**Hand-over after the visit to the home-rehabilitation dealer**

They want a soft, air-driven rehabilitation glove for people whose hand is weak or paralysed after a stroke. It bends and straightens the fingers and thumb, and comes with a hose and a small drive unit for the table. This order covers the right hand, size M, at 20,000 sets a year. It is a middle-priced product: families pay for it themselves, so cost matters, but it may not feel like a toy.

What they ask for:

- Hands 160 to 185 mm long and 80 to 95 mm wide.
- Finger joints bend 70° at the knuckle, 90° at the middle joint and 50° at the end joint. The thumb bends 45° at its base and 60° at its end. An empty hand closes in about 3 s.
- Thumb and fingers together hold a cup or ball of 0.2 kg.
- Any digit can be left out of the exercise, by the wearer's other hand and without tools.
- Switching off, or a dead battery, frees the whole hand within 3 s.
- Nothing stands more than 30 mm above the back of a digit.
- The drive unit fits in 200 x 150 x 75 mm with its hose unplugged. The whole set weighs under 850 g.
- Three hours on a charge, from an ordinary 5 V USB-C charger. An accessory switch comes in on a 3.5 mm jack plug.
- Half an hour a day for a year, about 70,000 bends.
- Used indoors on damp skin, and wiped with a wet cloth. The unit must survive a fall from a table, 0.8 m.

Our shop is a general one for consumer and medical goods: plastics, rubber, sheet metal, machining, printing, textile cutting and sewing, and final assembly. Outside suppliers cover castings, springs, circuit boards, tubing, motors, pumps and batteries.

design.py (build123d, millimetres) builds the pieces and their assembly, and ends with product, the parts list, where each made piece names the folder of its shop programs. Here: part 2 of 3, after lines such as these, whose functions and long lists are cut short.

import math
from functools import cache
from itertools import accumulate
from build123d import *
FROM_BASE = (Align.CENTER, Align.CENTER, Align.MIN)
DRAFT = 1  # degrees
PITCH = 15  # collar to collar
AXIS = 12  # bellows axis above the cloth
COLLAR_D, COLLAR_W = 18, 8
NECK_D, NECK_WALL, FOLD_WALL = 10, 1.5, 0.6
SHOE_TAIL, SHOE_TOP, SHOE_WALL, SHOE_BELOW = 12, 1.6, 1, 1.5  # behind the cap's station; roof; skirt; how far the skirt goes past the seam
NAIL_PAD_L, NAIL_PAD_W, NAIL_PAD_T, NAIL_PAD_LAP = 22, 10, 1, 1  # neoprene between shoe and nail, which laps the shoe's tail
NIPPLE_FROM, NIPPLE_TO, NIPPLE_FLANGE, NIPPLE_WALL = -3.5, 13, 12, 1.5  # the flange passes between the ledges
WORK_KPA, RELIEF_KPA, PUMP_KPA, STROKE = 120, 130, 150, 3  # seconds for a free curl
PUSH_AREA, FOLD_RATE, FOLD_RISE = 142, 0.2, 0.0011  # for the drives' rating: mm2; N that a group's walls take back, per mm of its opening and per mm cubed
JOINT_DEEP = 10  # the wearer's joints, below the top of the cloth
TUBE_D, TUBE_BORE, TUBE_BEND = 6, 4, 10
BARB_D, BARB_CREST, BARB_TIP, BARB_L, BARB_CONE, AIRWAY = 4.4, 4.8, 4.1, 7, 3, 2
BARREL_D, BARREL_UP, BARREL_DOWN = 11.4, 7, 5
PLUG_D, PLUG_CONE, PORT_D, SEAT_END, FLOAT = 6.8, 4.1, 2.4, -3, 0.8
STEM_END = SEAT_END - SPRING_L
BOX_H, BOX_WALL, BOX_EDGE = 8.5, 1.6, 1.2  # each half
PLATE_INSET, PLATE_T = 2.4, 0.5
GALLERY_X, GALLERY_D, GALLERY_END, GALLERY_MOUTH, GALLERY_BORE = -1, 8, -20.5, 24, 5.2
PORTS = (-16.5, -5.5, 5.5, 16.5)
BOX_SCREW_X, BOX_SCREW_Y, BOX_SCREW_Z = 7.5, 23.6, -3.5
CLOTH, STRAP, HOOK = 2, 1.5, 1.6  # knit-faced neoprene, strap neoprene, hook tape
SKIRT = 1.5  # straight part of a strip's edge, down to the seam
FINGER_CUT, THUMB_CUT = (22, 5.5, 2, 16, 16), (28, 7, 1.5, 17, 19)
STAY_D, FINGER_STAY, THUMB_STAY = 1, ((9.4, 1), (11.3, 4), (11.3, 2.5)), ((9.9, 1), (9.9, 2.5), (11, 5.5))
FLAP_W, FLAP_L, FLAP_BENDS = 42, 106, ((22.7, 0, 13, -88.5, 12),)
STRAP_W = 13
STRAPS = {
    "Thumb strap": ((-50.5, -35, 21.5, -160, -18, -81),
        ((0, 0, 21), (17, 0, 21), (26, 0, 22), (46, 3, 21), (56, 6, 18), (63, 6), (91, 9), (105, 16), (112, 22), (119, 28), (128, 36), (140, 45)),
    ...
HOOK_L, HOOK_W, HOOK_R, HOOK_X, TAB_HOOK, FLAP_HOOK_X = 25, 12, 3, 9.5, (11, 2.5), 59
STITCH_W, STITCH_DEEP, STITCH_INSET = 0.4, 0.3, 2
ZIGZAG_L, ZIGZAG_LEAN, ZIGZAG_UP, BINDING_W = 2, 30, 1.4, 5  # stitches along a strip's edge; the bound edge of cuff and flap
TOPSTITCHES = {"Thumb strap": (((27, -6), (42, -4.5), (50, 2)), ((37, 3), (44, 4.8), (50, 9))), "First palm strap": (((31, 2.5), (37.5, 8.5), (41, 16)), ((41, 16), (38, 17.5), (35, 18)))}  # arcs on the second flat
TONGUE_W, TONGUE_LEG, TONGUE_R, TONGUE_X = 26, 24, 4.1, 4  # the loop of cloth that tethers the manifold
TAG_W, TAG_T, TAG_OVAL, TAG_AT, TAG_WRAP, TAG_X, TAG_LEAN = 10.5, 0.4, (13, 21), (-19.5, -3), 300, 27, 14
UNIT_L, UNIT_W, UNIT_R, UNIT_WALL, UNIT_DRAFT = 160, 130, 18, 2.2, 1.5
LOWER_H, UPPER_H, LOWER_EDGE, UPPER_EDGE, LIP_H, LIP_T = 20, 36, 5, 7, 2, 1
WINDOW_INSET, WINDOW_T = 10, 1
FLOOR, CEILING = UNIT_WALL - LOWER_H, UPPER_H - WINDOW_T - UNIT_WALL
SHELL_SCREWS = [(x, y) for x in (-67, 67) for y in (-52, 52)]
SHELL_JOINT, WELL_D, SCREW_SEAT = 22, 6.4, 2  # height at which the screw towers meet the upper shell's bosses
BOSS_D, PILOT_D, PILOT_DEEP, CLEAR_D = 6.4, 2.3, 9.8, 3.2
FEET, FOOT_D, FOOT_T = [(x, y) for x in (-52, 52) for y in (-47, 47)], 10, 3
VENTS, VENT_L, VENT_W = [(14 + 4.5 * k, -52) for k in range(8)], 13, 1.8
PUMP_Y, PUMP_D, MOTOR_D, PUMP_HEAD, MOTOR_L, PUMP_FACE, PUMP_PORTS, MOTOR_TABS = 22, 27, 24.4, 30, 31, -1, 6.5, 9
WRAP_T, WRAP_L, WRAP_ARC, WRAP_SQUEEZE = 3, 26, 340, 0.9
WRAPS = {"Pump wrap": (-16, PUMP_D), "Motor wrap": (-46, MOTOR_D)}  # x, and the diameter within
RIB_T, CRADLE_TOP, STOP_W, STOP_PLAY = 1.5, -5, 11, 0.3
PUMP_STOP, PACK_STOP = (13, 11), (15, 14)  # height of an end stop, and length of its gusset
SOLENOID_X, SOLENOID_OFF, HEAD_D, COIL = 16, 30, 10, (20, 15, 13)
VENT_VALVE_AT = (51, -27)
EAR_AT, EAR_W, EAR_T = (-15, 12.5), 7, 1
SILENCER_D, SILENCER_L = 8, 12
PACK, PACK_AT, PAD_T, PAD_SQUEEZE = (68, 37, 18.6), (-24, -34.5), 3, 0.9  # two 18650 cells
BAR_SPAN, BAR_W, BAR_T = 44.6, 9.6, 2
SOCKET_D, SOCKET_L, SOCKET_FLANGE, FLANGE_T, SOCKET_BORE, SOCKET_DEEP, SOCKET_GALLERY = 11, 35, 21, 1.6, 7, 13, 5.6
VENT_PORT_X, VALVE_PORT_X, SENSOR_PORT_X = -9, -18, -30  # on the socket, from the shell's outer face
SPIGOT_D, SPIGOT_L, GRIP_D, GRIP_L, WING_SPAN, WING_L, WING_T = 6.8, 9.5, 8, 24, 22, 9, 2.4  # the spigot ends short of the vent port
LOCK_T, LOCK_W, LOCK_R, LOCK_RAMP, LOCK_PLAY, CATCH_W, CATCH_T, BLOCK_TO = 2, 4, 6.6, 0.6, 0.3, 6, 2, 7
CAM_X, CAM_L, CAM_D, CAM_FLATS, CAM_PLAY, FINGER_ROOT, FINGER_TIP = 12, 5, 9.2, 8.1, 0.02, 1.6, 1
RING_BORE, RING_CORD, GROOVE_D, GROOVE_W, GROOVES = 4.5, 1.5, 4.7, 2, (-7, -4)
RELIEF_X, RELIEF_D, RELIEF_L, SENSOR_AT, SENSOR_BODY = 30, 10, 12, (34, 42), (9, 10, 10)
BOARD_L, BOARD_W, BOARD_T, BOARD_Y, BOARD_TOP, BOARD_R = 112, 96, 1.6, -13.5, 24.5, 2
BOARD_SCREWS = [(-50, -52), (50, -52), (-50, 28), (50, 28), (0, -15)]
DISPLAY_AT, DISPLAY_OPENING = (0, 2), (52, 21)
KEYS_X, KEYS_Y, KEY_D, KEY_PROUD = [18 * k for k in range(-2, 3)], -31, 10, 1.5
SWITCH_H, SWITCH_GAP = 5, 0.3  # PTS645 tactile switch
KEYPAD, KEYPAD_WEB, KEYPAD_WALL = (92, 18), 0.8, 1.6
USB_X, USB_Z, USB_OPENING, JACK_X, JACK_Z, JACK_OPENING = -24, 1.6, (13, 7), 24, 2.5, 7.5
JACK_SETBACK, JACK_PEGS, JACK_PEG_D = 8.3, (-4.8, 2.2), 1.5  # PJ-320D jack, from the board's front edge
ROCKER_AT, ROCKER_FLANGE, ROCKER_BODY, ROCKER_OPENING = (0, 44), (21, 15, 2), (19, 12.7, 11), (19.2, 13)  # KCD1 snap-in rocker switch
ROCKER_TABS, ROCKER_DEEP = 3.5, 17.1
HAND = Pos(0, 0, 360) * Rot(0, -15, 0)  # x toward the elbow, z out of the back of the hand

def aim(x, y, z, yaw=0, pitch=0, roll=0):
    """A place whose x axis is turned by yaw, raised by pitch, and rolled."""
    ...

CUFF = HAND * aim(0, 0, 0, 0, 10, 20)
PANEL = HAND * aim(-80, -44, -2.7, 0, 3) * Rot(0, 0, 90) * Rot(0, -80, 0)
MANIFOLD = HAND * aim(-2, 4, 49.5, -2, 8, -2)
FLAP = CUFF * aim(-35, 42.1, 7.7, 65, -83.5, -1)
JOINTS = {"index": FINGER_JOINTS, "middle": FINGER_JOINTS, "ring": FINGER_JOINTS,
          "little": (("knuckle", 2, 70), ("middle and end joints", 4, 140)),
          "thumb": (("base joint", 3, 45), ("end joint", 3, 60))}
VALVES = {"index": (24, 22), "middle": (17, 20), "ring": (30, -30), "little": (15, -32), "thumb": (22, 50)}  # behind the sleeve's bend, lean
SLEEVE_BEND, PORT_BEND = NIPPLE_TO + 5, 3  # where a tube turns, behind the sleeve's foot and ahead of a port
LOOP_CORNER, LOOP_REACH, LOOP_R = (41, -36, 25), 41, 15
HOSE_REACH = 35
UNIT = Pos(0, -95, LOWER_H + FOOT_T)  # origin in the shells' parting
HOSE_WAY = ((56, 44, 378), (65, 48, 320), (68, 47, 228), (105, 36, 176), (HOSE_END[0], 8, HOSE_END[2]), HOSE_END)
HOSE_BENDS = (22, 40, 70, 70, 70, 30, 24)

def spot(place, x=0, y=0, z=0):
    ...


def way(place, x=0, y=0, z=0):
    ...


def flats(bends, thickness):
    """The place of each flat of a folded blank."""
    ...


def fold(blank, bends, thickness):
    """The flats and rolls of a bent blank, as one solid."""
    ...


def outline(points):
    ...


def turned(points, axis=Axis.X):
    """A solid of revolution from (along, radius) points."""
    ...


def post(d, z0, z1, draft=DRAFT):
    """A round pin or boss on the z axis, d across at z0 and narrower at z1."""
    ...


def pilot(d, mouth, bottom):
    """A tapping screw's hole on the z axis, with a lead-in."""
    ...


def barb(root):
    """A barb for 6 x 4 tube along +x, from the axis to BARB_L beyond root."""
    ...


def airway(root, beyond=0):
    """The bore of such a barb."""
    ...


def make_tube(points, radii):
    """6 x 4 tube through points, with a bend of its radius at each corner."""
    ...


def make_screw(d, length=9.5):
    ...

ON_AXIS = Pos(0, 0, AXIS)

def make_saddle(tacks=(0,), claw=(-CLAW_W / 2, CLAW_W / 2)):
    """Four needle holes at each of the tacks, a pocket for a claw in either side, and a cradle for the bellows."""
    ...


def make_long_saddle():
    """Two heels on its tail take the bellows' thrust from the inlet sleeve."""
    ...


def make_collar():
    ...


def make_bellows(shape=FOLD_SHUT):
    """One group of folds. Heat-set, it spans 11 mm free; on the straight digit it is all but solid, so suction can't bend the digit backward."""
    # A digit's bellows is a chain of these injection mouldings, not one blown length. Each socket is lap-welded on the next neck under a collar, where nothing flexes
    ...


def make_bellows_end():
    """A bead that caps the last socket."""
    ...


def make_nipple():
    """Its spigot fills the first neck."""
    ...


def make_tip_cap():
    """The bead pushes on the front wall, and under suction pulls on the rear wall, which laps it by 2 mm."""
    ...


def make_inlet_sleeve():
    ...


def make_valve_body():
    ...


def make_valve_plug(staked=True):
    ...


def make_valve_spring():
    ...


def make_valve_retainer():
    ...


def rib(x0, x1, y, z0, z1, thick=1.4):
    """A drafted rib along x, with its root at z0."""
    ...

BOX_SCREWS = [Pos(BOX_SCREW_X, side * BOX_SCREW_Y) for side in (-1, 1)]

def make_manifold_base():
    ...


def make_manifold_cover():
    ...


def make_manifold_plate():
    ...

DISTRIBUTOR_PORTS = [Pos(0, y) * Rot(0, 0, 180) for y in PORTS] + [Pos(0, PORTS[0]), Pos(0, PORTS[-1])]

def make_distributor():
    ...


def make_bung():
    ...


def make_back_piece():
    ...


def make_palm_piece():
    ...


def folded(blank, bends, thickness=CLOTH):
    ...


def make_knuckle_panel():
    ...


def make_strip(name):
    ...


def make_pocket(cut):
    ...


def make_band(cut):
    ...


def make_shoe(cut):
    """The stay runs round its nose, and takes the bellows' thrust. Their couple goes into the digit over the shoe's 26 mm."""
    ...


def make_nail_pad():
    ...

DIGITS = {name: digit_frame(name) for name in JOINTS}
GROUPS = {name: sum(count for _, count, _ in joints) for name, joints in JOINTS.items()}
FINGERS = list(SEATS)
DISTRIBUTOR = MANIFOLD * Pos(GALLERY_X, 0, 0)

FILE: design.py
PORT_TIP = GALLERY_D / 2 + BARB_L
TUBE_GAP = 0.5  # between a tube's end and the root of its barb


def station(name, k):
    """The place of a digit's collar k; 0 is the inlet sleeve."""
    return DIGITS[name] * Pos(-k * PITCH, 0, 0)


def stay_way(name):
    """How far to each side, and how deep, a digit's stay lies at each group of folds."""
    cut, first = (THUMB_CUT, THUMB_STAY) if name == "thumb" else (FINGER_CUT, FINGER_STAY)
    return [*first, *[((cut[0] + STAY_D) / 2, cut[1] + SKIRT)] * (GROUPS[name] - len(first))]


def supply_way(name):
    """Corners of the tube that feeds a digit's valve, and the point where it ends on the distributor."""
    if name == "thumb":
        return [spot(HAND, *LOOP_CORNER), spot(MANIFOLD, LOOP_REACH, PORTS[0]), spot(DISTRIBUTOR, GALLERY_D / 2 + TUBE_GAP, PORTS[0])]
    y = PORTS[FINGERS.index(name)]
    return [spot(DISTRIBUTOR, -PORT_TIP - PORT_BEND, y), spot(DISTRIBUTOR, -GALLERY_D / 2 - TUBE_GAP, y)]


def valve_frame(name):
    behind, lean = VALVES[name]
    corner = spot(DIGITS[name], SLEEVE_BEND, 0, AXIS)
    along = (supply_way(name)[0] - corner).normalized()
    up = along.cross(way(HAND, y=1)).normalized()
    return Location(Plane(corner + along * behind, along, up)) * Rot(lean, 0, 0)


VALVE_AT = {name: valve_frame(name) for name in DIGITS}


def make_inlet_tube(name):
    return make_tube([spot(DIGITS[name], NIPPLE_TO - BARB_L, 0, AXIS), spot(DIGITS[name], SLEEVE_BEND, 0, AXIS), spot(VALVE_AT[name], -BARREL_D / 2 - TUBE_GAP)], [TUBE_BEND])


def make_supply_tube(name):
    return make_tube([spot(VALVE_AT[name], BARREL_D / 2 + TUBE_GAP), *supply_way(name)], [LOOP_R if name == "thumb" else TUBE_BEND] * 2)


# ================================================================ straps
def strap_blank(name):
    """A strap's blank: two smooth edges beside its middle line, and round ends."""
    rows = STRAPS[name][1]
    middle = [Vector(x, y) for x, y, *_ in rows]
    halves = [(row[2] if row[2:] else STRAP_W) / 2 for row in rows]
    ahead = [(middle[min(k + 1, len(rows) - 1)] - middle[max(k - 1, 0)]).normalized() for k in range(len(rows))]
    left, right = ([p + Vector(-a.Y, a.X) * side * half for p, a, half in zip(middle, ahead, halves)] for side in (1, -1))
    with BuildSketch() as sketch:
        with BuildLine():
            Spline(*right)
            ThreePointArc(right[-1], middle[-1] + ahead[-1] * halves[-1], left[-1])
            Spline(*left[::-1])
            ThreePointArc(left[0], middle[0] - ahead[0] * halves[0], right[0])
        make_face()
    return sketch.face()


def tape_outline(more=0):
    with BuildSketch() as sketch:
        RectangleRounded(HOOK_L + 2 * more, HOOK_W + 2 * more, HOOK_R + more)
    return sketch.face()


def tape_place(name):
    """The flat of a strap that carries its hook tape, and the tape's place in the blank."""
    _, rows, bends = STRAPS[name]
    if name == "Thumb strap":
        return Location(), Pos(*TAB_HOOK)
    (x0, y0), (x1, y1) = rows[-2:]
    return flats(bends, STRAP)[-1], aim(x1, y1, 0, math.degrees(math.atan2(y1 - y0, x1 - x0))) * Pos(-HOOK_X, 0)


def box_stitch(name, more=0):
    """In the blank: the seam that holds a strap's hook tape."""
    return tape_place(name)[1] * tape_outline(more if name == "Thumb strap" else more - STITCH_INSET)


def topstitches(name):
    return [Edge.make_three_point_arc(*arc) for arc in TOPSTITCHES.get(name, ())]


@cache
def make_strap(name):
    bends = STRAPS[name][2]
    cloth = fold(strap_blank(name), bends, STRAP)
    seam = tape_place(name)[0] * Pos(0, 0, STRAP) * (box_stitch(name, STITCH_W / 2) - box_stitch(name, -STITCH_W / 2))
    with BuildPart() as strap:
        add(cloth)
        extrude(seam, amount=STITCH_DEEP, both=True, mode=Mode.SUBTRACT)
        for arc in topstitches(name):
            with BuildSketch(Plane(flats(bends, STRAP)[1]).offset(STRAP)):
                SlotArc(arc, STITCH_W)
            extrude(amount=-STITCH_DEEP, mode=Mode.SUBTRACT)
    return strap.part


@cache
def make_hook_tape():
    with BuildPart() as tape:
        extrude(tape_outline(), amount=HOOK)
    return tape.part


def strap_frame(name):
    return HAND * aim(*STRAPS[name][0])


def tape_frame(name):
    flat, place = tape_place(name)
    return strap_frame(name) * flat * place * Pos(0, 0, -HOOK)


def flap_blank():
    with BuildSketch() as sketch:
        Rectangle(FLAP_L - FLAP_W / 2, FLAP_W, align=(Align.MIN, Align.CENTER))
        with Locations((FLAP_L - FLAP_W / 2, 0)):
            Circle(FLAP_W / 2)
    return sketch.face()


@cache
def make_cuff_flap():
    cloth = fold(flap_blank(), FLAP_BENDS, CLOTH)
    with BuildPart() as flap:
        add(cloth)
        with BuildSketch(Plane(flats(FLAP_BENDS, CLOTH)[1]).offset(CLOTH)):
            with Locations((FLAP_L / 2, 0)):
                for inset, mode in ((BINDING_W, Mode.ADD), (BINDING_W + STITCH_W, Mode.SUBTRACT)):
                    SlotOverall(FLAP_L - 2 * inset, FLAP_W - 2 * inset, mode=mode)
            split(bisect_by=Plane.YZ.offset(FLAP_W), keep=Keep.TOP)
        extrude(amount=-STITCH_DEEP, mode=Mode.SUBTRACT)
    return flap.part


TONGUE_ROLL = math.pi * (TONGUE_R + CLOTH / 2)
TONGUE_BENDS = ((TONGUE_LEG + TONGUE_ROLL / 2, 0, 0, -180, TONGUE_R),)


def tongue_blank():
    with BuildSketch() as sketch:
        RectangleRounded(2 * TONGUE_LEG + TONGUE_ROLL, TONGUE_W, 4, align=(Align.MIN, Align.CENTER))
    return sketch.face()


@cache
def make_tongue():
    return folded(tongue_blank(), TONGUE_BENDS)


TAG_ROLL = math.radians(TAG_WRAP) * (TUBE_D + TAG_T) / 2
TAG_BENDS = ((TAG_ROLL / 2, 0, 0, -TAG_WRAP, TUBE_D / 2),)


def tag_blank():
    with BuildSketch() as sketch:
        with Locations(TAG_AT):
            Ellipse(TAG_OVAL[0] / 2, TAG_OVAL[1] / 2)
        with Locations((TAG_AT[0], 0)):
            Rectangle(TAG_ROLL + 0.5 - TAG_AT[0], TAG_W, align=(Align.MIN, Align.CENTER))
    return sketch.face()


@cache
def make_tag():
    return folded(tag_blank(), TAG_BENDS, TAG_T)


SOCKET = Pos(UNIT_L / 2, PUMP_Y, 0)
PUMP = Pos(PUMP_FACE, PUMP_Y, 0)
# Both solenoids face the pump with their common port. At rest the pressure valve lets the pump blow into the room, and the suction valve joins it to the glove.
SOLENOIDS = [Pos(SOLENOID_X, PUMP_Y + SOLENOID_OFF) * Rot(180, 0, 0), Pos(SOLENOID_X, PUMP_Y - SOLENOID_OFF) * Rot(0, 180, 0)]
# At rest the vent valve joins the glove to the room. It is held shut for as long as a session runs.
VENT_VALVE = Pos(VENT_VALVE_AT) * Rot(180, 0, 0)
COILS = [*SOLENOIDS, VENT_VALVE]
COIL_END = HEAD_D / 2 + COIL[0]
PUMP_SEATS = {x: d / 2 + WRAP_T - WRAP_SQUEEZE for x, d in WRAPS.values()}
BARS = [*(Pos(x, PUMP_Y, seat) for x, seat in PUMP_SEATS.items()), Pos(*PACK_AT, FLOOR + PACK[2] + PAD_T - PAD_SQUEEZE)]
# Tops of the lower shell's towers, for the clamp bars and for the solenoids' ears.
BAR_TOWERS = [spot(bar, 0, side * BAR_SPAN / 2) for bar in BARS for side in (-1, 1)]
EAR_TOWERS = [spot(at, *EAR_AT) - Vector(0, 0, EAR_T / 2) for at in COILS]
BOARD = Pos(0, BOARD_Y, BOARD_TOP - BOARD_T)
ROCKER = Pos(*ROCKER_AT, UPPER_H - WINDOW_T)


def unit_outline(inset, z=0):
    with BuildSketch(Plane.XY.offset(z)) as sketch:
        RectangleRounded(UNIT_L - 2 * inset, UNIT_W - 2 * inset, UNIT_R - inset)
    return sketch.sketch


def unit_block(inset, height, edge=0, draft=UNIT_DRAFT):
    """A shell's outside, or the room in it, from the parting to a height above or below."""
    with BuildPart() as part:
        loft([unit_outline(inset), unit_outline(inset + abs(height) * math.tan(math.radians(draft)), height)], ruled=True)
        if edge:
            fillet(part.faces().sort_by(Axis.Z)[-1 if height > 0 else 0].edges(), edge)
    return part.part


def lower_room():
    return unit_block(UNIT_WALL, FLOOR, LOWER_EDGE - UNIT_WALL)


def upper_room():
    """The room in the upper shell, and the rebate for the lower shell's lip."""
    return [unit_block(UNIT_WALL, CEILING, UPPER_EDGE - UNIT_WALL - WINDOW_T), unit_block(UNIT_WALL - LIP_T - 0.1, LIP_H + 0.2)]


def boss(d, root, top):
    """A round boss that is d across at its top and wider at its root."""
    return post(d, top, root, -0.6)


def lower_wells():
    """What is cored out of the towers from below."""
    return ([Pos(x, y) * boss(WELL_D, -LOWER_H, SHELL_JOINT - SCREW_SEAT) for x, y in SHELL_SCREWS]
            + [Pos(top.X, top.Y) * boss(BOSS_D - 3.2, -LOWER_H, top.Z - PILOT_DEEP - 1.6) for top in BAR_TOWERS + EAR_TOWERS])


def cross_rib(x, y, length, top):
    return Pos(x, y) * Rot(0, 0, 90) * rib(-length / 2, length / 2, 0, FLOOR, top, RIB_T)


def end_stop(high, gusset):
    """A wall that faces -x, with a gusset behind it."""
    back = STOP_PLAY + RIB_T
    with BuildPart() as stop:
        add(rib(back - RIB_T / 2, back + gusset, 0, FLOOR, FLOOR + high, RIB_T))
        split(bisect_by=Plane((back, 0, FLOOR + high), z_dir=(high - 2, 0, gusset)), keep=Keep.BOTTOM)
        add(cross_rib(back - RIB_T / 2, 0, STOP_W, FLOOR + high))
    return stop.part


def end_stops(x, y, length, apart, sizes):
    """Two stops at each end of what lies along x."""
    return [Pos(x, y + side * apart / 2) * Rot(0, 0, turn) * Pos(length / 2, 0) * end_stop(*sizes) for side in (-1, 1) for turn in (0, 180)]


def socket_neck(across, x0, x1):
    """The hexagon by which the shells keep the air socket from turning, in the socket's frame."""
    with BuildPart() as neck:
        with BuildSketch(Plane.YZ.offset(x0)):
            RegularPolygon(across / 2, 6, major_radius=False)
        extrude(amount=x1 - x0)
    return neck.part


def wall_notch():
    return SOCKET * socket_neck(SOCKET_D + 0.4, -2 * UNIT_WALL, 2 * UNIT_WALL)


def vent_slots():
    with BuildPart() as slots:
        with BuildSketch(Plane.XY.offset(-LOWER_H)):
            with Locations(*VENTS):
                SlotOverall(VENT_L, VENT_W, rotation=90)
        extrude(amount=UNIT_WALL, taper=3)
    return slots.part


def cradles():
    with BuildPart() as ribs:
        for x, seat in PUMP_SEATS.items():
            add([cross_rib(x + off, PUMP_Y, 2 * seat + 3, CRADLE_TOP) for off in (-9, 0, 9)])
            with Locations((x, PUMP_Y)):
                Cylinder(seat, WRAP_L, rotation=(0, 90, 0), mode=Mode.SUBTRACT)
        add(end_stops(PUMP_FACE - (PUMP_HEAD + MOTOR_L) / 2, PUMP_Y, PUMP_HEAD + MOTOR_L, STOP_W - 1, PUMP_STOP))
        add(cross_rib(UNIT_L / 2 + (VALVE_PORT_X + SENSOR_PORT_X) / 2, PUMP_Y, SOCKET_D + 4, -2))
        with Locations(SOCKET):
            Cylinder(SOCKET_D / 2 + 0.05, 2 * SOCKET_L, rotation=(0, 90, 0), mode=Mode.SUBTRACT)
        for at in COILS:
            add([cross_rib(spot(at, x).X, at.position.Y, COIL[1] + 3, 2.5 - COIL[2] / 2) for x in (-8, -22)])
            with Locations(at * Pos(COIL[0] / 2 - COIL_END, 0)):
                Box(COIL[0], COIL[1] + 0.3, COIL[2], mode=Mode.SUBTRACT)
        # The battery's cradles run into the front wall, and each cell has a stop at either end.
        add([cross_rib(PACK_AT[0] + x, PACK_AT[1], UNIT_W + 2 * (PACK_AT[1] - UNIT_WALL) + 0.8, FLOOR + PACK[2] / 2 + 2.5) for x in (-29, -10, 10, 29)])
        with BuildSketch(Plane.YZ.offset(PACK_AT[0])):
            with Locations((PACK_AT[1], FLOOR - STOP_PLAY)):
                RectangleRounded(PACK[1] + 2 * STOP_PLAY, 2 * PACK[2], PACK[2] / 2 + STOP_PLAY, align=(Align.CENTER, Align.MIN))
        extrude(amount=PACK[0] / 2, both=True, mode=Mode.SUBTRACT)
        add(end_stops(*PACK_AT, PACK[0], PACK[1] - PACK[2], PACK_STOP))
    return ribs.part


def lip():
    with BuildPart() as part:
        add(unit_block(UNIT_WALL - LIP_T, LIP_H))
        add(unit_block(UNIT_WALL, LIP_H, draft=-UNIT_DRAFT), mode=Mode.SUBTRACT)
        with Locations(SOCKET):
            Box(3 * UNIT_WALL, SOCKET_FLANGE + 1, 3 * LIP_H, mode=Mode.SUBTRACT)
    return part.part


@cache
def make_lower_shell():
    towers = BAR_TOWERS + EAR_TOWERS
    with BuildPart() as shell:
        add(unit_block(0, -LOWER_H, LOWER_EDGE))
        add([lower_room(), wall_notch()], mode=Mode.SUBTRACT)
        add([cradles(), lip()])
        add([Pos(x, y) * boss(WELL_D + 3.2, FLOOR - 1, SHELL_JOINT) for x, y in SHELL_SCREWS])
        add([Pos(top.X, top.Y) * boss(BOSS_D, FLOOR, top.Z) for top in towers])
        add([*lower_wells(), vent_slots()], mode=Mode.SUBTRACT)
        add([Pos(x, y) * post(CLEAR_D + 0.1, SHELL_JOINT, SHELL_JOINT - SCREW_SEAT) for x, y in SHELL_SCREWS], mode=Mode.SUBTRACT)
        add([Pos(top) * pilot(PILOT_D, 0, -PILOT_DEEP) for top in towers], mode=Mode.SUBTRACT)
    return shell.part


def panel_openings():
    """The openings for display, keys and power switch in the upper shell."""
    with BuildPart() as openings:
        with BuildSketch(Plane.XY.offset(UPPER_H)):
            with Locations(DISPLAY_AT):
                RectangleRounded(*DISPLAY_OPENING, 1)
            with Locations(*[(x, KEYS_Y) for x in KEYS_X]):
                Circle(KEY_D / 2 + 0.5)
        extrude(amount=CEILING - UPPER_H, taper=3)
        with BuildSketch(Plane.XY.offset(CEILING)):
            with Locations(ROCKER_AT):
                Rectangle(*ROCKER_OPENING)
        extrude(amount=UPPER_H - CEILING, taper=-DRAFT)
    return openings.part


def plug_openings(beyond=0):
    """Openings in the front wall for the grips of a USB-C plug and of a 3.5 mm jack plug."""
    inner, depth = UNIT_W / 2 - UNIT_WALL - 1.2, UNIT_WALL + 1.2 + beyond
    with BuildPart() as openings:
        for shape, x, z in ((lambda more: RectangleRounded(USB_OPENING[0] + 2 * more, USB_OPENING[1] + 2 * more, 2.5 + more), USB_X, USB_Z),
                            (lambda more: Circle(JACK_OPENING / 2 + more), JACK_X, JACK_Z)):
            for out in (0, depth):
                with BuildSketch(Plane.XZ.offset(inner + out)):
                    with Locations((x, BOARD_TOP + z)):
                        shape(out * math.tan(math.radians(3)))
            loft(ruled=True)
    return openings.part


UPPER_BOSSES = [(x, y, SHELL_JOINT) for x, y in SHELL_SCREWS] + [(x, y, BOARD_TOP) for x, y in BOARD_SCREWS]


def upper_pilots():
    return [Pos(x, y) * pilot(PILOT_D, z, CEILING + 0.4) for x, y, z in UPPER_BOSSES]


@cache
def make_upper_shell():
    with BuildPart() as shell:
        add(unit_block(0, UPPER_H, UPPER_EDGE))
        add(upper_room(), mode=Mode.SUBTRACT)
        extrude(unit_outline(WINDOW_INSET - 0.2, UPPER_H), amount=-WINDOW_T, mode=Mode.SUBTRACT)
        add([Pos(x, y) * boss(BOSS_D - 0.4, CEILING + 1, z) for x, y, z in UPPER_BOSSES])
        add([*upper_pilots(), wall_notch(), panel_openings(), plug_openings()], mode=Mode.SUBTRACT)
    return shell.part


def window_blank():
    with BuildSketch() as sketch:
        add(unit_outline(WINDOW_INSET))
        with Locations(*[(x, KEYS_Y) for x in KEYS_X]):
            Circle(KEY_D / 2 + 0.5, mode=Mode.SUBTRACT)
        with Locations(ROCKER_AT):
            RectangleRounded(ROCKER_FLANGE[0] + 1.4, ROCKER_FLANGE[1] + 1.4, 1, mode=Mode.SUBTRACT)
    return sketch.face()


@cache
def make_window():
    with BuildPart() as window:
        extrude(window_blank(), amount=WINDOW_T)
    return window.part


def keypad_block(inset, height):
    with BuildPart() as part:
        with BuildSketch():
            RectangleRounded(KEYPAD[0] - 2 * inset, KEYPAD[1] - 2 * inset, 4 - inset)
        extrude(amount=height, taper=DRAFT)
    return part.part


def keypad_room():
    return keypad_block(KEYPAD_WALL, CEILING - BOARD_TOP - KEYPAD_WEB)


@cache
def make_keypad():
    high = CEILING - BOARD_TOP
    with BuildPart() as keypad:
        add(keypad_block(0, high))
        add(keypad_room(), mode=Mode.SUBTRACT)
        add([Pos(x, 0) * post(KEY_D, high, UPPER_H + KEY_PROUD - BOARD_TOP) for x in KEYS_X])
        fillet(keypad.edges().group_by(Axis.Z)[-1], 1)
        add([Pos(x, 0) * post(5, high, SWITCH_H + SWITCH_GAP, 3) for x in KEYS_X])
    return keypad.part


@cache
def make_board():
    with BuildPart() as board:
        with BuildSketch():
            RectangleRounded(BOARD_L, BOARD_W, BOARD_R)
            with Locations(*[(x, y - BOARD_Y) for x, y in BOARD_SCREWS]):
                Circle(CLEAR_D / 2, mode=Mode.SUBTRACT)
            with Locations(*[(JACK_X, JACK_SETBACK + y - BOARD_W / 2) for y in JACK_PEGS]):
                Circle(JACK_PEG_D / 2, mode=Mode.SUBTRACT)
        extrude(amount=BOARD_T)
    return board.part


@cache
def make_clamp_bar():
    with BuildPart() as bar:
        with BuildSketch():
            SlotCenterToCenter(BAR_SPAN, BAR_W, rotation=90)
            with Locations((0, -BAR_SPAN / 2), (0, BAR_SPAN / 2)):
                Circle(CLEAR_D / 2, mode=Mode.SUBTRACT)
        extrude(amount=BAR_T)
    return bar.part


def wrap_flat(name):
    """The blank of the foam round the pump's head or motor, and its roll."""
    d = WRAPS[name][1]
    roll = math.radians(WRAP_ARC) * (d + WRAP_T) / 2
    with BuildSketch() as sketch:
        with Locations((roll / 2, 0)):
            Rectangle(roll + 2, WRAP_L)
    return sketch.face(), ((roll / 2, 0, 0, -WRAP_ARC, d / 2),)


@cache
def make_wrap(name):
    return folded(*wrap_flat(name), WRAP_T)


def wrap_frame(name):
    x, d = WRAPS[name]
    return Pos(x, PUMP_Y) * Rot(90, 0, 0) * aim(0, 0, d / 2, 90)


@cache
def make_battery_pad():
    with BuildPart() as pad:
        Box(2 * BAR_W, PACK[1] - 3, PAD_T, align=FROM_BASE)
    return pad.part


# To the pressure valve, the suction valve, the sensor, the relief valve and the vent valve.
SOCKET_PORTS = [Pos(VALVE_PORT_X, 0) * Rot(0, 0, 90), Pos(VALVE_PORT_X, 0) * Rot(0, 0, -90), Pos(SENSOR_PORT_X, 0) * Rot(0, 0, 90),
                Pos(SOCKET_D / 2 - SOCKET_L, 0) * Rot(0, 0, 180), Pos(VENT_PORT_X, 0) * Rot(0, 0, -90)]


def socket_bore(beyond=0.1):
    """The plug's seat with its lead-in, and the gallery behind it."""
    lead, step = SOCKET_BORE / 2 + 0.5, FLANGE_T - SOCKET_DEEP
    return turned([(FLANGE_T + beyond, 0), (FLANGE_T + beyond, lead), (FLANGE_T, lead), (0, SOCKET_BORE / 2 + 0.06), (step, SOCKET_BORE / 2 - 0.05),
                   (step, SOCKET_GALLERY / 2 + 0.25), (2.5 - SOCKET_L, SOCKET_GALLERY / 2), (2.5 - SOCKET_L, 0)])


LIP_Y, CATCH_Y = GRIP_D / 2 + LOCK_PLAY, LOCK_R + LOCK_PLAY
LIP_UNDER, LIP_FRONT = LOCK_T + LOCK_PLAY, LOCK_T + LOCK_PLAY + CATCH_T


def block_plan():
    """A stop block from above. Its sloping face leads the plug's ear into the way in."""
    near = LOCK_W / 2 + LOCK_PLAY
    return outline([(-FLANGE_T / 2, near), (LOCK_T, near), (LIP_FRONT - 0.6, LIP_Y), (LIP_FRONT - 0.6, CATCH_Y + 0.5), (-FLANGE_T / 2, CATCH_Y + 0.5)])

def catch():
    """A hook with its spring finger and its stop block, standing on the flange's face."""
    pad, arm = CAM_FLATS / 2 + CAM_PLAY, CAM_D / 2 + LOCK_PLAY
    with BuildPart() as part:
        extrude(block_plan(), amount=BLOCK_TO, dir=(0, 0, 1), taper=DRAFT)
        split(bisect_by=Plane.XY.offset(LOCK_W / 2))
        Cylinder(LIP_Y, 4 * LIP_FRONT, rotation=(0, 90, 0), mode=Mode.SUBTRACT)
        with BuildSketch():
            add(outline([(-FLANGE_T / 2, CATCH_Y), (LIP_UNDER, CATCH_Y), (LIP_UNDER, LIP_Y), (LIP_FRONT - 0.6, LIP_Y), (LIP_FRONT, arm), (CAM_X - 2, arm), (CAM_X - 0.8, pad), (CAM_X + 0.4, pad),
                         (CAM_X + 2, arm), (CAM_X + 2, arm + FINGER_TIP), (CAM_X - 2, arm + FINGER_TIP), (LIP_FRONT + 0.6, arm + FINGER_ROOT), (LIP_FRONT, arm + FINGER_ROOT + 0.6),
                         (LIP_FRONT, CATCH_Y + CATCH_T), (-FLANGE_T / 2, CATCH_Y + CATCH_T)]))
        mirror(extrude(amount=CATCH_W / 2, taper=DRAFT), Plane.XY)
    return part.part


@cache
def make_air_socket():
    r, flange, inside = SOCKET_D / 2, SOCKET_FLANGE / 2, -UNIT_WALL - 0.3
    with BuildPart() as socket:
        add(turned([(FLANGE_T, 0), (FLANGE_T - 0.15, flange), (0.2, flange), (0.1, r), (inside, r), (inside - 0.1, flange),
                    (inside - FLANGE_T + 0.1, flange), (inside - FLANGE_T, r), (-SOCKET_L, r), (-SOCKET_L - 0.1, 0)]))
        add([socket_neck(SOCKET_D + 0.1, inside - 0.5, 0.5), *(at * barb(r) for at in SOCKET_PORTS)])
        add([Pos(FLANGE_T, 0) * Rot(turn, 0, 0) * catch() for turn in (0, 180)])
        add([socket_bore(), *(at * airway(r) for at in SOCKET_PORTS)], mode=Mode.SUBTRACT)
    return socket.part


def plug_airways(beyond=0):
    """The hose plug's bore, from the middle to either end."""
    half = (SPIGOT_L + GRIP_L + BARB_L) / 2
    return [Pos(half - SPIGOT_L, 0) * Rot(0, 0, turn) * airway(half - BARB_L, beyond) for turn in (0, 180)]


@cache
def make_hose_plug():
    r, grip, cam = SPIGOT_D / 2, GRIP_D / 2, (CAM_X - CAM_L / 2, CAM_X + CAM_L / 2)
    grooves = [p for x in GROOVES for p in ((x - GROOVE_W / 2, r), (x - GROOVE_W / 2, GROOVE_D / 2), (x + GROOVE_W / 2, GROOVE_D / 2), (x + GROOVE_W / 2, r))]
    with BuildPart() as plug:
        with BuildSketch(Plane.XZ) as ears:
            Rectangle(LOCK_T, LOCK_W, align=(Align.MIN, Align.CENTER))
            chamfer(ears.vertices().group_by(Axis.X)[-1], LOCK_RAMP)
        extrude(amount=LOCK_R + 1, both=True)
        Cylinder(LOCK_R, 4 * LOCK_T, rotation=(0, 90, 0), mode=Mode.INTERSECT)
        add(turned([(-SPIGOT_L, 0), (-SPIGOT_L, r - 0.5), (0.5 - SPIGOT_L, r), *grooves, (0, r), (0, grip), (cam[0] - 1.5, grip), (cam[0], CAM_D / 2), (cam[1], CAM_D / 2),
                    (cam[1] + 0.3, grip), (GRIP_L - 0.5, grip), (GRIP_L, grip - 1), (GRIP_L, 0)]))
        for turn in range(0, 360, 90):
            with Locations(Rot(turn, 0, 0) * Pos(CAM_X, 0, CAM_FLATS / 2)):
                Box(2 * CAM_L, CAM_D, 1, align=FROM_BASE, mode=Mode.SUBTRACT)
        with BuildSketch():
            with Locations((GRIP_L - WING_L / 2, 0)):
                RectangleRounded(WING_L, WING_SPAN, 3)
        extrude(amount=WING_T / 2, both=True)
        add(Pos(GRIP_L, 0) * barb(0))
        add(plug_airways(), mode=Mode.SUBTRACT)
    return plug.part


# ---------------------------------------------------------------- bought units
def make_o_ring():
    with BuildPart() as ring:
        Torus((RING_BORE + RING_CORD) / 2, RING_CORD / 2)
    return ring.part


def make_foot():
    with BuildPart() as pad:
        add(turned([(0, 0), (0, FOOT_D / 2), (-FOOT_T, 0.42 * FOOT_D), (-FOOT_T, 0)], Axis.Z))
    return pad.part


def make_pump():
    end = -PUMP_HEAD - MOTOR_L
    ports = [Pos(-2, side * PUMP_PORTS) for side in (-1, 1)]
    with BuildPart() as pump:
        add(turned([(0, 0), (0, PUMP_D / 2 - 1), (-1, PUMP_D / 2), (-PUMP_HEAD, PUMP_D / 2), (-PUMP_HEAD, MOTOR_D / 2), (end, MOTOR_D / 2), (end, 3.2), (end - 1.5, 3.2), (end - 1.5, 0)]))
        add([at * barb(2) for at in ports])
        add([at * airway(2) for at in ports], mode=Mode.SUBTRACT)
        with Locations((end, -MOTOR_TABS), (end, MOTOR_TABS)):
            Box(6, 2, 0.5)
    return pump.part


def make_solenoid_valve(ways=3):
    ports = [Location(), Pos(-COIL[0], 0) * Rot(0, 0, 180), Rot(0, 0, 90)][:ways]
    with BuildPart() as valve:
        Box(HEAD_D, HEAD_D, HEAD_D)
        with Locations((COIL[0] / 2 - COIL_END, 0)):
            Box(*COIL)
        with Locations((EAR_AT[0], EAR_AT[1] / 2 + EAR_W / 4)):
            Box(EAR_W, EAR_AT[1] + EAR_W / 2, EAR_T)
        with Locations(EAR_AT):
            Cylinder(CLEAR_D / 2, EAR_T, mode=Mode.SUBTRACT)
        add([at * barb(HEAD_D / 2) for at in ports])
        add([at * Pos(HEAD_D / 2 - 2, 0) * airway(2) for at in ports], mode=Mode.SUBTRACT)
    return valve.part


def make_vent_valve():
    return make_solenoid_valve(2)


def make_silencer():
    with BuildPart() as silencer:
        add(turned([(0, TUBE_BORE / 2), (0, SILENCER_D / 2), (SILENCER_L, SILENCER_D / 2), (SILENCER_L, 0), (SILENCER_L - 3, 0), (SILENCER_L - 3, TUBE_BORE / 2)]))
    return silencer.part


def make_relief_valve():
    with BuildPart() as valve:
        add([turned([(0, 0), (0, RELIEF_D / 2), (3 - RELIEF_L, RELIEF_D / 2), (3 - RELIEF_L, 3), (-RELIEF_L, 3), (-RELIEF_L, 0)]), barb(0)])
        add(airway(0), mode=Mode.SUBTRACT)
    return valve.part


def make_pressure_sensor():
    with BuildPart() as sensor:
        Box(*SENSOR_BODY, align=(Align.MAX, Align.CENTER, Align.CENTER))
        add(barb(0))
        add(airway(0), mode=Mode.SUBTRACT)
    return sensor.part


def make_power_switch():
    with BuildPart() as switch:
        Box(*ROCKER_FLANGE, align=FROM_BASE)
        Box(*ROCKER_BODY, align=(Align.CENTER, Align.CENTER, Align.MAX))
        with Locations((-ROCKER_TABS, 0, -ROCKER_DEEP), (ROCKER_TABS, 0, -ROCKER_DEEP)):
            Box(0.8, 4.8, ROCKER_DEEP, align=FROM_BASE)
        with BuildSketch(Plane.XZ):
            add(outline([(-8.3, 1), (8.3, 1), (8.3, 5.1), (0, 3.3), (-8.3, 3.1)]))
        extrude(amount=5, both=True)
    return switch.part


def make_battery():
    with BuildPart() as pack:
        with BuildSketch(Plane.YZ):
            SlotOverall(PACK[1], PACK[2])
        extrude(amount=PACK[0] / 2, both=True)
    return pack.part


def mouth(port, root):
    """Where a tube ends on a barb."""
    return spot(port, root + TUBE_GAP)


def make_pump_tube():
    return make_tube([(PUMP_FACE + TUBE_GAP, PUMP_PORTS), (SOLENOID_X, PUMP_PORTS), (SOLENOID_X, SOLENOID_OFF - HEAD_D / 2 - TUBE_GAP)], [9])


def make_socket_tube(start, port, radius=TUBE_BEND):
    """From a barb that points along +x, round one bend, to a side port of the air socket."""
    end = mouth(SOCKET * SOCKET_PORTS[port], SOCKET_D / 2)
    return make_tube([start, (end.X, start.Y), end], [radius])


def make_relief_tube():
    return make_tube([(RELIEF_X + TUBE_GAP, PUMP_Y), mouth(SOCKET * SOCKET_PORTS[3], SOCKET_D / 2)], [])


HOSE_PLUG = UNIT * SOCKET * Pos(FLANGE_T, 0, 0)


def make_hose():
    return make_tube([mouth(DISTRIBUTOR * DISTRIBUTOR_PORTS[-1], GALLERY_D / 2), spot(MANIFOLD, HOSE_REACH, PORTS[-1]), *HOSE_WAY, mouth(HOSE_PLUG, GRIP_L)], HOSE_BENDS)


# ================================================================ the assembly
# Where the copies along the digits sit: (digit, k).
CLOTH_AT = {
    "Thumb root": [("thumb", 1)],
    "Thumb waist": [("thumb", 2)],
    "Thumb yoke": [("thumb", 3)],
    "Thumb strip": [("thumb", k) for k in (4, 5)],
    "Thumb tip": [("thumb", GROUPS["thumb"])],
    "Finger root": [(n, 1) for n in FINGERS],
    "Finger strip": [(n, k) for n in FINGERS for k in range(2, GROUPS[n]) if k != 3],
    "Waist strip": [(n, 3) for n in FINGERS],
    "Finger tip": [(n, GROUPS[n]) for n in FINGERS],
}
RINGS_AT = {
    "Inlet sleeve": [(n, 0) for n in DIGITS],
    "Collar": [(n, k) for n in DIGITS for k in range(1, GROUPS[n])],
    "Tip cap": [(n, GROUPS[n]) for n in DIGITS],
}
SADDLES_AT = {"Long saddle": RINGS_AT["Inlet sleeve"], "Saddle": RINGS_AT["Collar"]}
BELLOWS_AT = {"Bellows": [(n, k) for n in DIGITS for k in range(1, GROUPS[n] + 1)]}
NIPPLES_AT, BEADS_AT, PADS_AT = {"Nipple": RINGS_AT["Inlet sleeve"]}, {"Bellows end": RINGS_AT["Tip cap"]}, {"Nail pad": RINGS_AT["Tip cap"]}
SHOES_AT = {"Finger shoe": CLOTH_AT["Finger tip"], "Thumb shoe": CLOTH_AT["Thumb tip"]}
NAIL_PAD = Pos(SHOE_TAIL + NAIL_PAD_LAP - NAIL_PAD_L / 2, 0, -CLOTH - SHOE_TOP - NAIL_PAD_T)
POCKETS_AT = {"Finger pocket": CLOTH_AT["Finger tip"], "Thumb pocket": CLOTH_AT["Thumb tip"]}
BANDS_AT = {"Finger band": [(n, GROUPS[n] - 3) for n in FINGERS[:3]], "Thumb band": [("thumb", GROUPS["thumb"] - 3)]}
FINGER_SEAM, THUMB_SEAM = (Pos(0, 0, -cut[1] - SKIRT) for cut in (FINGER_CUT, THUMB_CUT))
BEHIND_COIL = Rot(0, 0, 180) * Pos(COIL_END + TUBE_GAP, 0)
SILENCERS = [SOLENOIDS[0] * BEHIND_COIL, SOLENOIDS[1] * Pos(HEAD_D / 2 + TUBE_GAP, 0), VENT_VALVE * BEHIND_COIL]
UNIT_SCREWS = ([Pos(top) * Pos(0, 0, BAR_T) for top in BAR_TOWERS] + [Pos(top) * Pos(0, 0, EAR_T) for top in EAR_TOWERS]
               + [Pos(x, y, BOARD_TOP - BOARD_T) * Rot(180, 0, 0) for x, y in BOARD_SCREWS]
               + [Pos(x, y, SHELL_JOINT - SCREW_SEAT) * Rot(180, 0, 0) for x, y in SHELL_SCREWS])

if __name__ == "__main__":
    unit_screw, box_screw, foot_pad, o_ring = make_screw(2.9), make_screw(2.2), make_foot(), make_o_ring()
    solenoid, silencer, pump_tube = make_solenoid_valve(), make_silencer(), make_pump_tube()
    assembly = Compound(children=[
        CUFF * make_back_piece(),  # Back piece-1
        CUFF * make_palm_piece(),  # Palm piece-1
        FLAP * make_cuff_flap(),  # Cuff flap-1
        PANEL * make_knuckle_panel(),  # Knuckle panel-1
        strap_frame("Thumb strap") * make_strap("Thumb strap"),  # Thumb strap-1
        strap_frame("First palm strap") * make_strap("First palm strap"),  # First palm strap-1
        strap_frame("Second palm strap") * make_strap("Second palm strap"),  # Second palm strap-1
        tape_frame("Thumb strap") * make_hook_tape(),  # Hook tape-1
        tape_frame("First palm strap") * make_hook_tape(),  # Hook tape-2
        tape_frame("Second palm strap") * make_hook_tape(),  # Hook tape-3
        FLAP * flats(FLAP_BENDS, CLOTH)[1] * aim(FLAP_HOOK_X, 0, -HOOK, 95) * make_hook_tape(),  # Hook tape-4
        MANIFOLD * aim(TONGUE_X, 0, -BOX_H - CLOTH, 180) * make_tongue(),  # Tongue-1
        *[station(*at) * make_strip("Thumb root") for at in CLOTH_AT["Thumb root"]],  # Thumb root
        *[station(*at) * make_strip("Thumb waist") for at in CLOTH_AT["Thumb waist"]],  # Thumb waist
        *[station(*at) * make_strip("Thumb yoke") for at in CLOTH_AT["Thumb yoke"]],  # Thumb yoke
        *[station(*at) * make_strip("Thumb strip") for at in CLOTH_AT["Thumb strip"]],  # Thumb strip
        *[station(*at) * make_strip("Thumb tip") for at in CLOTH_AT["Thumb tip"]],  # Thumb tip
        station(*POCKETS_AT["Thumb pocket"][0]) * THUMB_SEAM * make_pocket(THUMB_CUT),  # Thumb pocket-1
        station(*BANDS_AT["Thumb band"][0]) * THUMB_SEAM * make_band(THUMB_CUT),  # Thumb band-1
        *[station(*at) * make_strip("Finger root") for at in CLOTH_AT["Finger root"]],  # Finger root
        *[station(*at) * make_strip("Finger strip") for at in CLOTH_AT["Finger strip"]],  # Finger strip
        *[station(*at) * make_strip("Waist strip") for at in CLOTH_AT["Waist strip"]],  # Waist strip
        *[station(*at) * make_strip("Finger tip") for at in CLOTH_AT["Finger tip"]],  # Finger tip
        *[station(*at) * FINGER_SEAM * make_pocket(FINGER_CUT) for at in POCKETS_AT["Finger pocket"]],  # Finger pocket
        *[station(*at) * FINGER_SEAM * make_band(FINGER_CUT) for at in BANDS_AT["Finger band"]],  # Finger band
        *[station(*at) * make_inlet_sleeve() for at in RINGS_AT["Inlet sleeve"]],  # Inlet sleeve
        *[station(*at) * make_collar() for at in RINGS_AT["Collar"]],  # Collar
        *[station(*at) * make_tip_cap() for at in RINGS_AT["Tip cap"]],  # Tip cap
        *[station(*at) * make_long_saddle() for at in SADDLES_AT["Long saddle"]],  # Long saddle
        *[station(*at) * make_saddle() for at in SADDLES_AT["Saddle"]],  # Saddle
        *[station(*at) * make_shoe(FINGER_CUT) for at in SHOES_AT["Finger shoe"]],  # Finger shoe
        station(*SHOES_AT["Thumb shoe"][0]) * make_shoe(THUMB_CUT),  # Thumb shoe-1
        *[station(*at) * NAIL_PAD * make_nail_pad() for at in PADS_AT["Nail pad"]],  # Nail pad
        *[station(n, k - 1) * ON_AXIS * make_bellows() for n, k in BELLOWS_AT["Bellows"]],  # Bellows
        *[station(*at) * ON_AXIS * make_bellows_end() for at in BEADS_AT["Bellows end"]],  # Bellows end
        *[station(*at) * ON_AXIS * make_nipple() for at in NIPPLES_AT["Nipple"]],  # Nipple
        *[at * make_valve_body() for at in VALVE_AT.values()],  # Valve body
        *[at * make_valve_plug() for at in VALVE_AT.values()],  # Valve plug
        *[at * Pos(0, 0, STEM_END) * make_valve_spring() for at in VALVE_AT.values()],  # Valve spring
        *[at * make_valve_retainer() for at in VALVE_AT.values()],  # Valve retainer
        make_inlet_tube("index"),  # Index inlet tube-1
        make_inlet_tube("middle"),  # Middle inlet tube-1
        make_inlet_tube("ring"),  # Ring inlet tube-1
        make_inlet_tube("little"),  # Little inlet tube-1
        make_inlet_tube("thumb"),  # Thumb inlet tube-1
        make_supply_tube("index"),  # Index supply tube-1
        make_supply_tube("middle"),  # Middle supply tube-1
        make_supply_tube("ring"),  # Ring supply tube-1
        make_supply_tube("little"),  # Little supply tube-1
        make_supply_tube("thumb"),  # Thumb supply tube-1
        VALVE_AT["thumb"] * Rot(TAG_LEAN, 0, 0) * aim(TAG_X, 0, TUBE_D / 2, -90) * make_tag(),  # Tag-1
        MANIFOLD * make_manifold_base(),  # Manifold base-1
        MANIFOLD * make_manifold_cover(),  # Manifold cover-1
        MANIFOLD * Pos(0, 0, BOX_H - PLATE_T) * make_manifold_plate(),  # Manifold plate-1
        DISTRIBUTOR * make_distributor(),  # Distributor-1
        DISTRIBUTOR * Pos(0, GALLERY_MOUTH, 0) * Rot(-90, 0, 0) * make_bung(),  # Bung-1
        *[MANIFOLD * at * Pos(0, 0, BOX_SCREW_Z) * Rot(180, 0, 0) * box_screw for at in BOX_SCREWS],  # Manifold screw
        make_hose(),  # Hose-1
        HOSE_PLUG * make_hose_plug(),  # Hose plug-1
        *[HOSE_PLUG * Pos(x, 0, 0) * Rot(0, 90, 0) * o_ring for x in GROOVES],  # O-ring
        UNIT * make_lower_shell(),  # Lower shell-1
        UNIT * make_upper_shell(),  # Upper shell-1
        UNIT * Pos(0, 0, UPPER_H - WINDOW_T) * make_window(),  # Window-1
        UNIT * Pos(0, KEYS_Y, BOARD_TOP) * make_keypad(),  # Keypad-1
        UNIT * BOARD * make_board(),  # Control board-1
        UNIT * ROCKER * make_power_switch(),  # Power switch-1
        UNIT * SOCKET * make_air_socket(),  # Air socket-1
        UNIT * PUMP * make_pump(),  # Pump-1
        UNIT * wrap_frame("Pump wrap") * make_wrap("Pump wrap"),  # Pump wrap-1
        UNIT * wrap_frame("Motor wrap") * make_wrap("Motor wrap"),  # Motor wrap-1
        *[UNIT * at * solenoid for at in SOLENOIDS],  # Solenoid valve
        UNIT * VENT_VALVE * make_vent_valve(),  # Vent valve-1
        *[UNIT * at * silencer for at in SILENCERS],  # Silencer
        UNIT * Pos(RELIEF_X, PUMP_Y) * make_relief_valve(),  # Relief valve-1
        UNIT * Pos(*SENSOR_AT) * make_pressure_sensor(),  # Pressure sensor-1
        *[UNIT * Pos(0, PUMP_Y) * Rot(turn, 0, 0) * pump_tube for turn in (0, 180)],  # Pump tube
        UNIT * make_socket_tube(mouth(SOLENOIDS[0], HEAD_D / 2), 0, 13),  # Pressure tube-1
        UNIT * make_socket_tube(mouth(SOLENOIDS[1] * Rot(0, 0, 180), COIL_END), 1),  # Suction tube-1
        UNIT * make_socket_tube(mouth(Pos(*SENSOR_AT), 0), 2, 7),  # Sensor tube-1
        UNIT * make_socket_tube(mouth(VENT_VALVE, HEAD_D / 2), 4, 7),  # Vent tube-1
        UNIT * make_relief_tube(),  # Relief tube-1
        UNIT * Pos(*PACK_AT, FLOOR + PACK[2] / 2) * make_battery(),  # Battery-1
        UNIT * Pos(*PACK_AT, FLOOR + PACK[2]) * make_battery_pad(),  # Battery pad-1
        *[UNIT * at * make_clamp_bar() for at in BARS],  # Clamp bar
        *[UNIT * at * unit_screw for at in UNIT_SCREWS],  # Unit screw
        *[UNIT * Pos(x, y, -LOWER_H) * foot_pad for x, y in FEET],  # Foot
    ])

    def copies(table):
        """The copy that sits at each (digit, k)."""
        return {at: f"{name}-{number}" for name, places in table.items() for number, at in enumerate(places, 1)}

    def many(name, first, last):
        return [f"{name}-{number}" for number in range(first, last + 1)]

    def xyz(vector):
        return [round(value, 4) for value in vector]

    def made(material, finish, *names, **more):
        return {name: {"folder": name.lower().replace(" ", "_"), "material": material, "finish": finish, **more} for name in names}

    def torque(kpa, degrees, deep):
        """N m that a group of folds still gives against a stay that lies so deep, opened by the wearer's joint to the end of its range."""
        opening = (AXIS + JOINT_DEEP) * math.radians(degrees)
        return round((kpa / 1000 * PUSH_AREA - FOLD_RATE * opening - FOLD_RISE * opening**3) * (AXIS + deep) / 1000, 2)

    def put(names, direction, travel):
        return {"put": [names] if isinstance(names, str) else list(names), "from": xyz(direction), "travel": travel}

    cloth, pocket, band, shoe, pad = (copies(table) for table in (CLOTH_AT, POCKETS_AT, BANDS_AT, SHOES_AT, PADS_AT))
    ring, saddle, bellows, bead, nipple = (copies(table) for table in (RINGS_AT, SADDLES_AT, BELLOWS_AT, BEADS_AT, NIPPLES_AT))
    valve = {n: {part: f"Valve {part}-{number}" for part in ("body", "plug", "spring", "retainer")} for number, n in enumerate(DIGITS, 1)}
    inlet, supply = ({n: f"{n.capitalize()} {kind} tube-1" for n in DIGITS} for kind in ("inlet", "supply"))
    # Each group of folds is a hinge in the cloth under it, and takes its share of the wearer's joint.
    hinge = {(n, k): named for n in DIGITS for k, named in enumerate(((f"{n} {joint} {part + 1}", degrees / count) for joint, count, degrees in JOINTS[n] for part in range(count)), 1)}
    body = {(n, k): f"{n} link {k}" if k else "glove" for n, k in ring}
    UP, DOWN, EAST = (0, 0, 1), (0, 0, -1), (1, 0, 0)
    ORANGE, BLACK = "#f0904c rubber", "black rubber"

    pieces = {
        # The cloth is neoprene foam with a knitted face, and hook tape is nylon
        **made("fabric", BLACK, "Back piece", "Palm piece", "Cuff flap", "Tongue", "Hook tape", *PADS_AT, *list(CLOTH_AT)[:2]),
        **made("fabric", ORANGE, "Knuckle panel", *STRAPS, *POCKETS_AT, *BANDS_AT, *list(CLOTH_AT)[2:]),
        **made("TPU", "black plastic", *BELLOWS_AT, flexible=True, tube=NECK_D),  # polyether grade, Shore 80 A
        **made("TPU", "black plastic", *BEADS_AT, *NIPPLES_AT),  # polyether grade, Shore 64 D
        **made("ABS", "black plastic", *RINGS_AT, *SADDLES_AT, *SHOES_AT, "Manifold base", "Manifold cover", "Distributor", "Bung"),
        **made("PC", "#77777a plastic", "Manifold plate"),
        **made("PP", "white plastic", "Valve body"),
        **made("acetal (POM)", "white plastic", "Valve retainer", "Air socket", "Hose plug"),
        **made("acetal (POM)", "white plastic", "Valve plug", set=True),
        **made("stainless steel 304", "stainless steel", "Valve spring"),
        **made("PET", "white plastic", "Tag", flexible=True),
        **made("ABS V0", "white plastic", "Lower shell", "Upper shell"),
        **made("acrylic", "#202226 plastic", "Window"),  # smoked: the display shines through
        **made("silicone", "grey rubber", "Keypad"),
        **made("FR4", "green", "Control board"),
        **made("foam", "black rubber", *WRAPS, "Battery pad"),
        **made("galvanised steel DX51D", "zinc steel", "Clamp bar"),
        **{name[:-2]: {"bought": "soft polyurethane air tube 6 x 4, black, cut to length", "material": "TPU", "finish": "black plastic", "tube": TUBE_D} for name in (*inlet.values(), *supply.values(), "Hose-1")},
        **{f"{name} tube": {"bought": "soft polyurethane air tube 6 x 4, natural, cut to length and heat-formed", "material": "TPU", "finish": "white plastic", "tube": TUBE_D} for name in ("Pump", "Pressure", "Suction", "Sensor", "Relief", "Vent")},
        "Pump": {"bought": f"diaphragm air pump with 370 DC motor, 7.4 V 4.5 W, 3.5 L/min, +{PUMP_KPA} and -60 kPa, with 250 mm leads and JST PH plug", "material": "steel", "finish": "zinc steel", "grams": 66},
        "Solenoid valve": {"bought": "3/2 solenoid air valve with fixing ear, 7.4 V 1 W, -80 to 210 kPa, with 250 mm leads and JST PH plug", "material": "steel", "finish": "zinc steel", "grams": 17},
        "Vent valve": {"bought": "2/2 solenoid air valve, normally open, 1.2 mm seat, with fixing ear, 7.4 V 0.5 W, -80 to 160 kPa, with 250 mm leads and JST PH plug", "material": "steel", "finish": "zinc steel", "grams": 16},
        "Silencer": {"bought": "push-on felt silencer for a 4 mm barb", "material": "felt", "finish": "white rubber", "grams": 0.3},
        "Relief valve": {"bought": f"spring relief valve {RELIEF_KPA} kPa, 4 mm barb", "material": "acetal (POM)", "finish": "white plastic", "grams": 2},
        "Pressure sensor": {"bought": "air pressure sensor -100 to 200 kPa, 5 V, analogue, with 250 mm leads and JST PH plug", "material": "ABS", "finish": "black plastic", "grams": 2},
        "Battery": {"bought": "lithium-ion pack 2S 18650, 7.4 V 3 Ah, with protection, balancer, thermistor, 250 mm leads and JST PH plug", "material": "steel", "finish": "blue plastic", "grams": 98},
        "Power switch": {"bought": "SWITCH rocker", "finish": "red plastic"},
        "O-ring": {"bought": f"ORING {RING_BORE}x{RING_CORD}", "material": "rubber NBR"},
        "Manifold screw": {"bought": "TAPPING 2.2x9.5"},
        "Unit screw": {"bought": "TAPPING 2.9x9.5"},
        "Foot": {"bought": f"FOOT {FOOT_D}x{FOOT_T}"},
    }

    bodies = {"glove": ["Back piece-1", *(cloth[n, 1] for n in DIGITS)]}
    # The palm piece is sewn along the thumb edge alone, and the flap closes the other edge. Each strap is sewn at one end, and hooks on at the other
    joins = [[a, b, "sew"] for a, b in (
        ("Palm piece-1", "Back piece-1"), ("Cuff flap-1", "Back piece-1"), ("Knuckle panel-1", "Back piece-1"), ("Thumb root-1", "Back piece-1"), ("Tongue-1", "Back piece-1"),
        ("Manifold base-1", "Tongue-1"), ("Thumb strap-1", "Cuff flap-1"), ("First palm strap-1", "Back piece-1"), ("Second palm strap-1", "Back piece-1"),
        *zip(many("Hook tape", 1, 4), [f"{name}-1" for name in (*STRAPS, "Cuff flap")]))]
    joints, stops, slings, drives, springs = [], [], [], [], []
    # The stay ties shoe to inlet sleeve, so the thrust bends a straight digit and can't push the pocket off it. The gathers let the strip's back open above it.
    # In a full curl the finger is 13 to 19 mm longer along the stay. It draws the actuator forward by that much, on the stretch of knuckle panel and back piece.
    for (n, k), (name, degrees) in hinge.items():
        here, before = (n, k), (n, k - 1)
        edge, deep = make_strip(cloth[here].rpartition("-")[0]).bounding_box().min.Z, stay_way(n)[k - 1][1]
        bodies[body[here]] = [table[at] for table, at in ((ring, here), (saddle, here), (cloth, here), (bellows, (n, k + 1)), (band, here), (pocket, here), (shoe, here), (pad, here), (bead, here))
                              if at in table and table[at] not in bodies["glove"]]
        joins += [[saddle[at], cloth[here], "sew"] for at in (before, here) if at in saddle]
        joints.append({"name": name, "type": "hinge", "on": body[before], "moves": body[here], "at": xyz(spot(station(n, k - 0.5), z=edge + CLOTH / 4)),
                       "axis": xyz(way(DIGITS[n], y=-1)), "range": [0, degrees], "flexes": cloth[here]})
        springs.append({"copy": bellows[here], **{end: [body[at], xyz(spot(station(*at), COLLAR_W / 2, 0, AXIS))] for end, at in (("from", before), ("to", here))}})
        drives.append({"joint": name, "by": [bellows[here], cloth[here]] if k > 1 else [cloth[here], ring[here]],
                       "rated": torque(WORK_KPA, degrees, deep), "peak": torque(RELIEF_KPA, degrees, deep), "speed": round(degrees / STROKE)})
    joins += [[ring[at], saddle[at], "snap"] for at in saddle] + [[band[at], cloth[at], "sew"] for at in band]
    joins += [[shoe[at], table[at], "glue"] for at in shoe for table in (ring, cloth, pad)]  # solvent cement to the cap, contact cement to the neoprene
    joins += [[cloth[n, 1], "Knuckle panel-1", "sew"] for n in FINGERS]
    # On a rod, a heated collet draws each socket down on the next neck and welds it. Nipple and bead are solvent-welded with THF once the rod is out.
    joins += [[nipple[n, 0], bellows[n, 1], "weld"] for n in DIGITS]
    for n, k in pocket:
        joins += [[pocket[n, k], cloth[n, j], "sew"] for j in (k, k - 2)]
        slings.append([pocket[n, k], body[n, k - 2], body[n, k]])
    for n, parts in valve.items():
        bodies[f"{n} lever"] = [parts["plug"], parts["retainer"]]
        springs.append({"copy": parts["spring"], "from": [f"{n} lever", xyz(spot(VALVE_AT[n], z=STEM_END))], "to": ["glove", xyz(spot(VALVE_AT[n], z=SEAT_END))]})
        joins += [[parts["plug"], parts["retainer"], "stake"], [inlet[n], nipple[n, 0], "press"], [inlet[n], parts["body"], "press"], *([supply[n], end, "press"] for end in (parts["body"], "Distributor-1"))]
        joints.append({"name": f"{n} valve", "type": "hinge", "on": "glove", "moves": f"{n} lever", "at": xyz(spot(VALVE_AT[n])), "axis": xyz(way(VALVE_AT[n], z=1)),
                       "range": [0, 90], "holds_by": [parts["plug"], parts["body"]]})  # by the friction of the sprung cone
        stops += [{"joint": f"{n} valve", "at": end, "between": [parts["plug"], parts["body"]]} for end in (0, 90)]
    joins += [["Power switch-1", "Upper shell-1", "snap"], ["Hose plug-1", "Air socket-1", "snap"], *([tube, "Manifold base-1", "clamp"] for tube in ("Hose-1", supply["thumb"]))]
    joins += [[a, b, "glue"] for a, b in (
        ("Bung-1", "Distributor-1"), ("Manifold plate-1", "Manifold cover-1"), ("Tag-1", supply["thumb"]), ("Window-1", "Upper shell-1"), *((f"{name}-1", "Pump-1") for name in WRAPS),
        ("Battery pad-1", "Battery-1"), *((name, "Lower shell-1") for name in many("Foot", 1, len(FEET))))]
    joins += [[tube, end, "press"] for tube, *ends in (
        ("Hose-1", "Distributor-1", "Hose plug-1"), ("Pump tube-1", "Pump-1", "Solenoid valve-1"), ("Pump tube-2", "Pump-1", "Solenoid valve-2"),
        ("Pressure tube-1", "Solenoid valve-1", "Air socket-1"), ("Suction tube-1", "Solenoid valve-2", "Air socket-1"), ("Sensor tube-1", "Pressure sensor-1", "Air socket-1"),
        ("Relief tube-1", "Relief valve-1", "Air socket-1"), ("Silencer-1", "Solenoid valve-1"), ("Silencer-2", "Solenoid valve-2"),
        ("Vent tube-1", "Vent valve-1", "Air socket-1"), ("Silencer-3", "Vent valve-1")) for end in ends]

    # The cloth is sewn flat. The saddles go on in a spacing jig, on a button machine, and the shoes are cemented in, before pockets, bands, stays and palm piece close anything. The straps are laid on the wearer's hand.
    order = [{"put": ["Back piece-1"]}, put("Knuckle panel-1", way(HAND, z=1), 30), put("Tongue-1", way(MANIFOLD, z=1), 20)]
    for tables in ((cloth, saddle, shoe, pad), (pocket, band)):
        order += [put(table[n, k], way(DIGITS[n], z=1 if table in (cloth, saddle) else -1), 12) for table in tables for n, k in sorted(table)]
    order += [put("Palm piece-1", way(CUFF, z=-1), 20), put("Cuff flap-1", way(CUFF, y=0.7, z=-0.7), 40), put("Hook tape-4", way(FLAP, y=1), 40)]
    for n, at in DIGITS.items():
        last, ahead, out, lever = GROUPS[n], way(at, x=-1), way(at, z=1), VALVE_AT[n]
        order += [{"group": f"{n} actuator", "steps": [{"put": [bellows[n, 1]]}, *(put(bellows[n, k], ahead, 10) for k in range(2, last + 1)), put(bead[n, last], ahead, 10), put(nipple[n, 0], -ahead, 10)]},
                  put(f"@{n} actuator", out, 30), put(inlet[n], -ahead, 20), *(put(ring[n, k], out, 25) for k in range(last + 1)),
                  {"group": f"{n} valve", "steps": [{"put": [valve[n]["body"]]}, put(valve[n]["plug"], way(lever, z=1), 20), *(put(valve[n][part], way(lever, z=-1), 8) for part in ("spring", "retainer"))]},
                  put(f"@{n} valve", way(lever, x=1), 10), put(supply[n], way(lever, x=1), 10)]
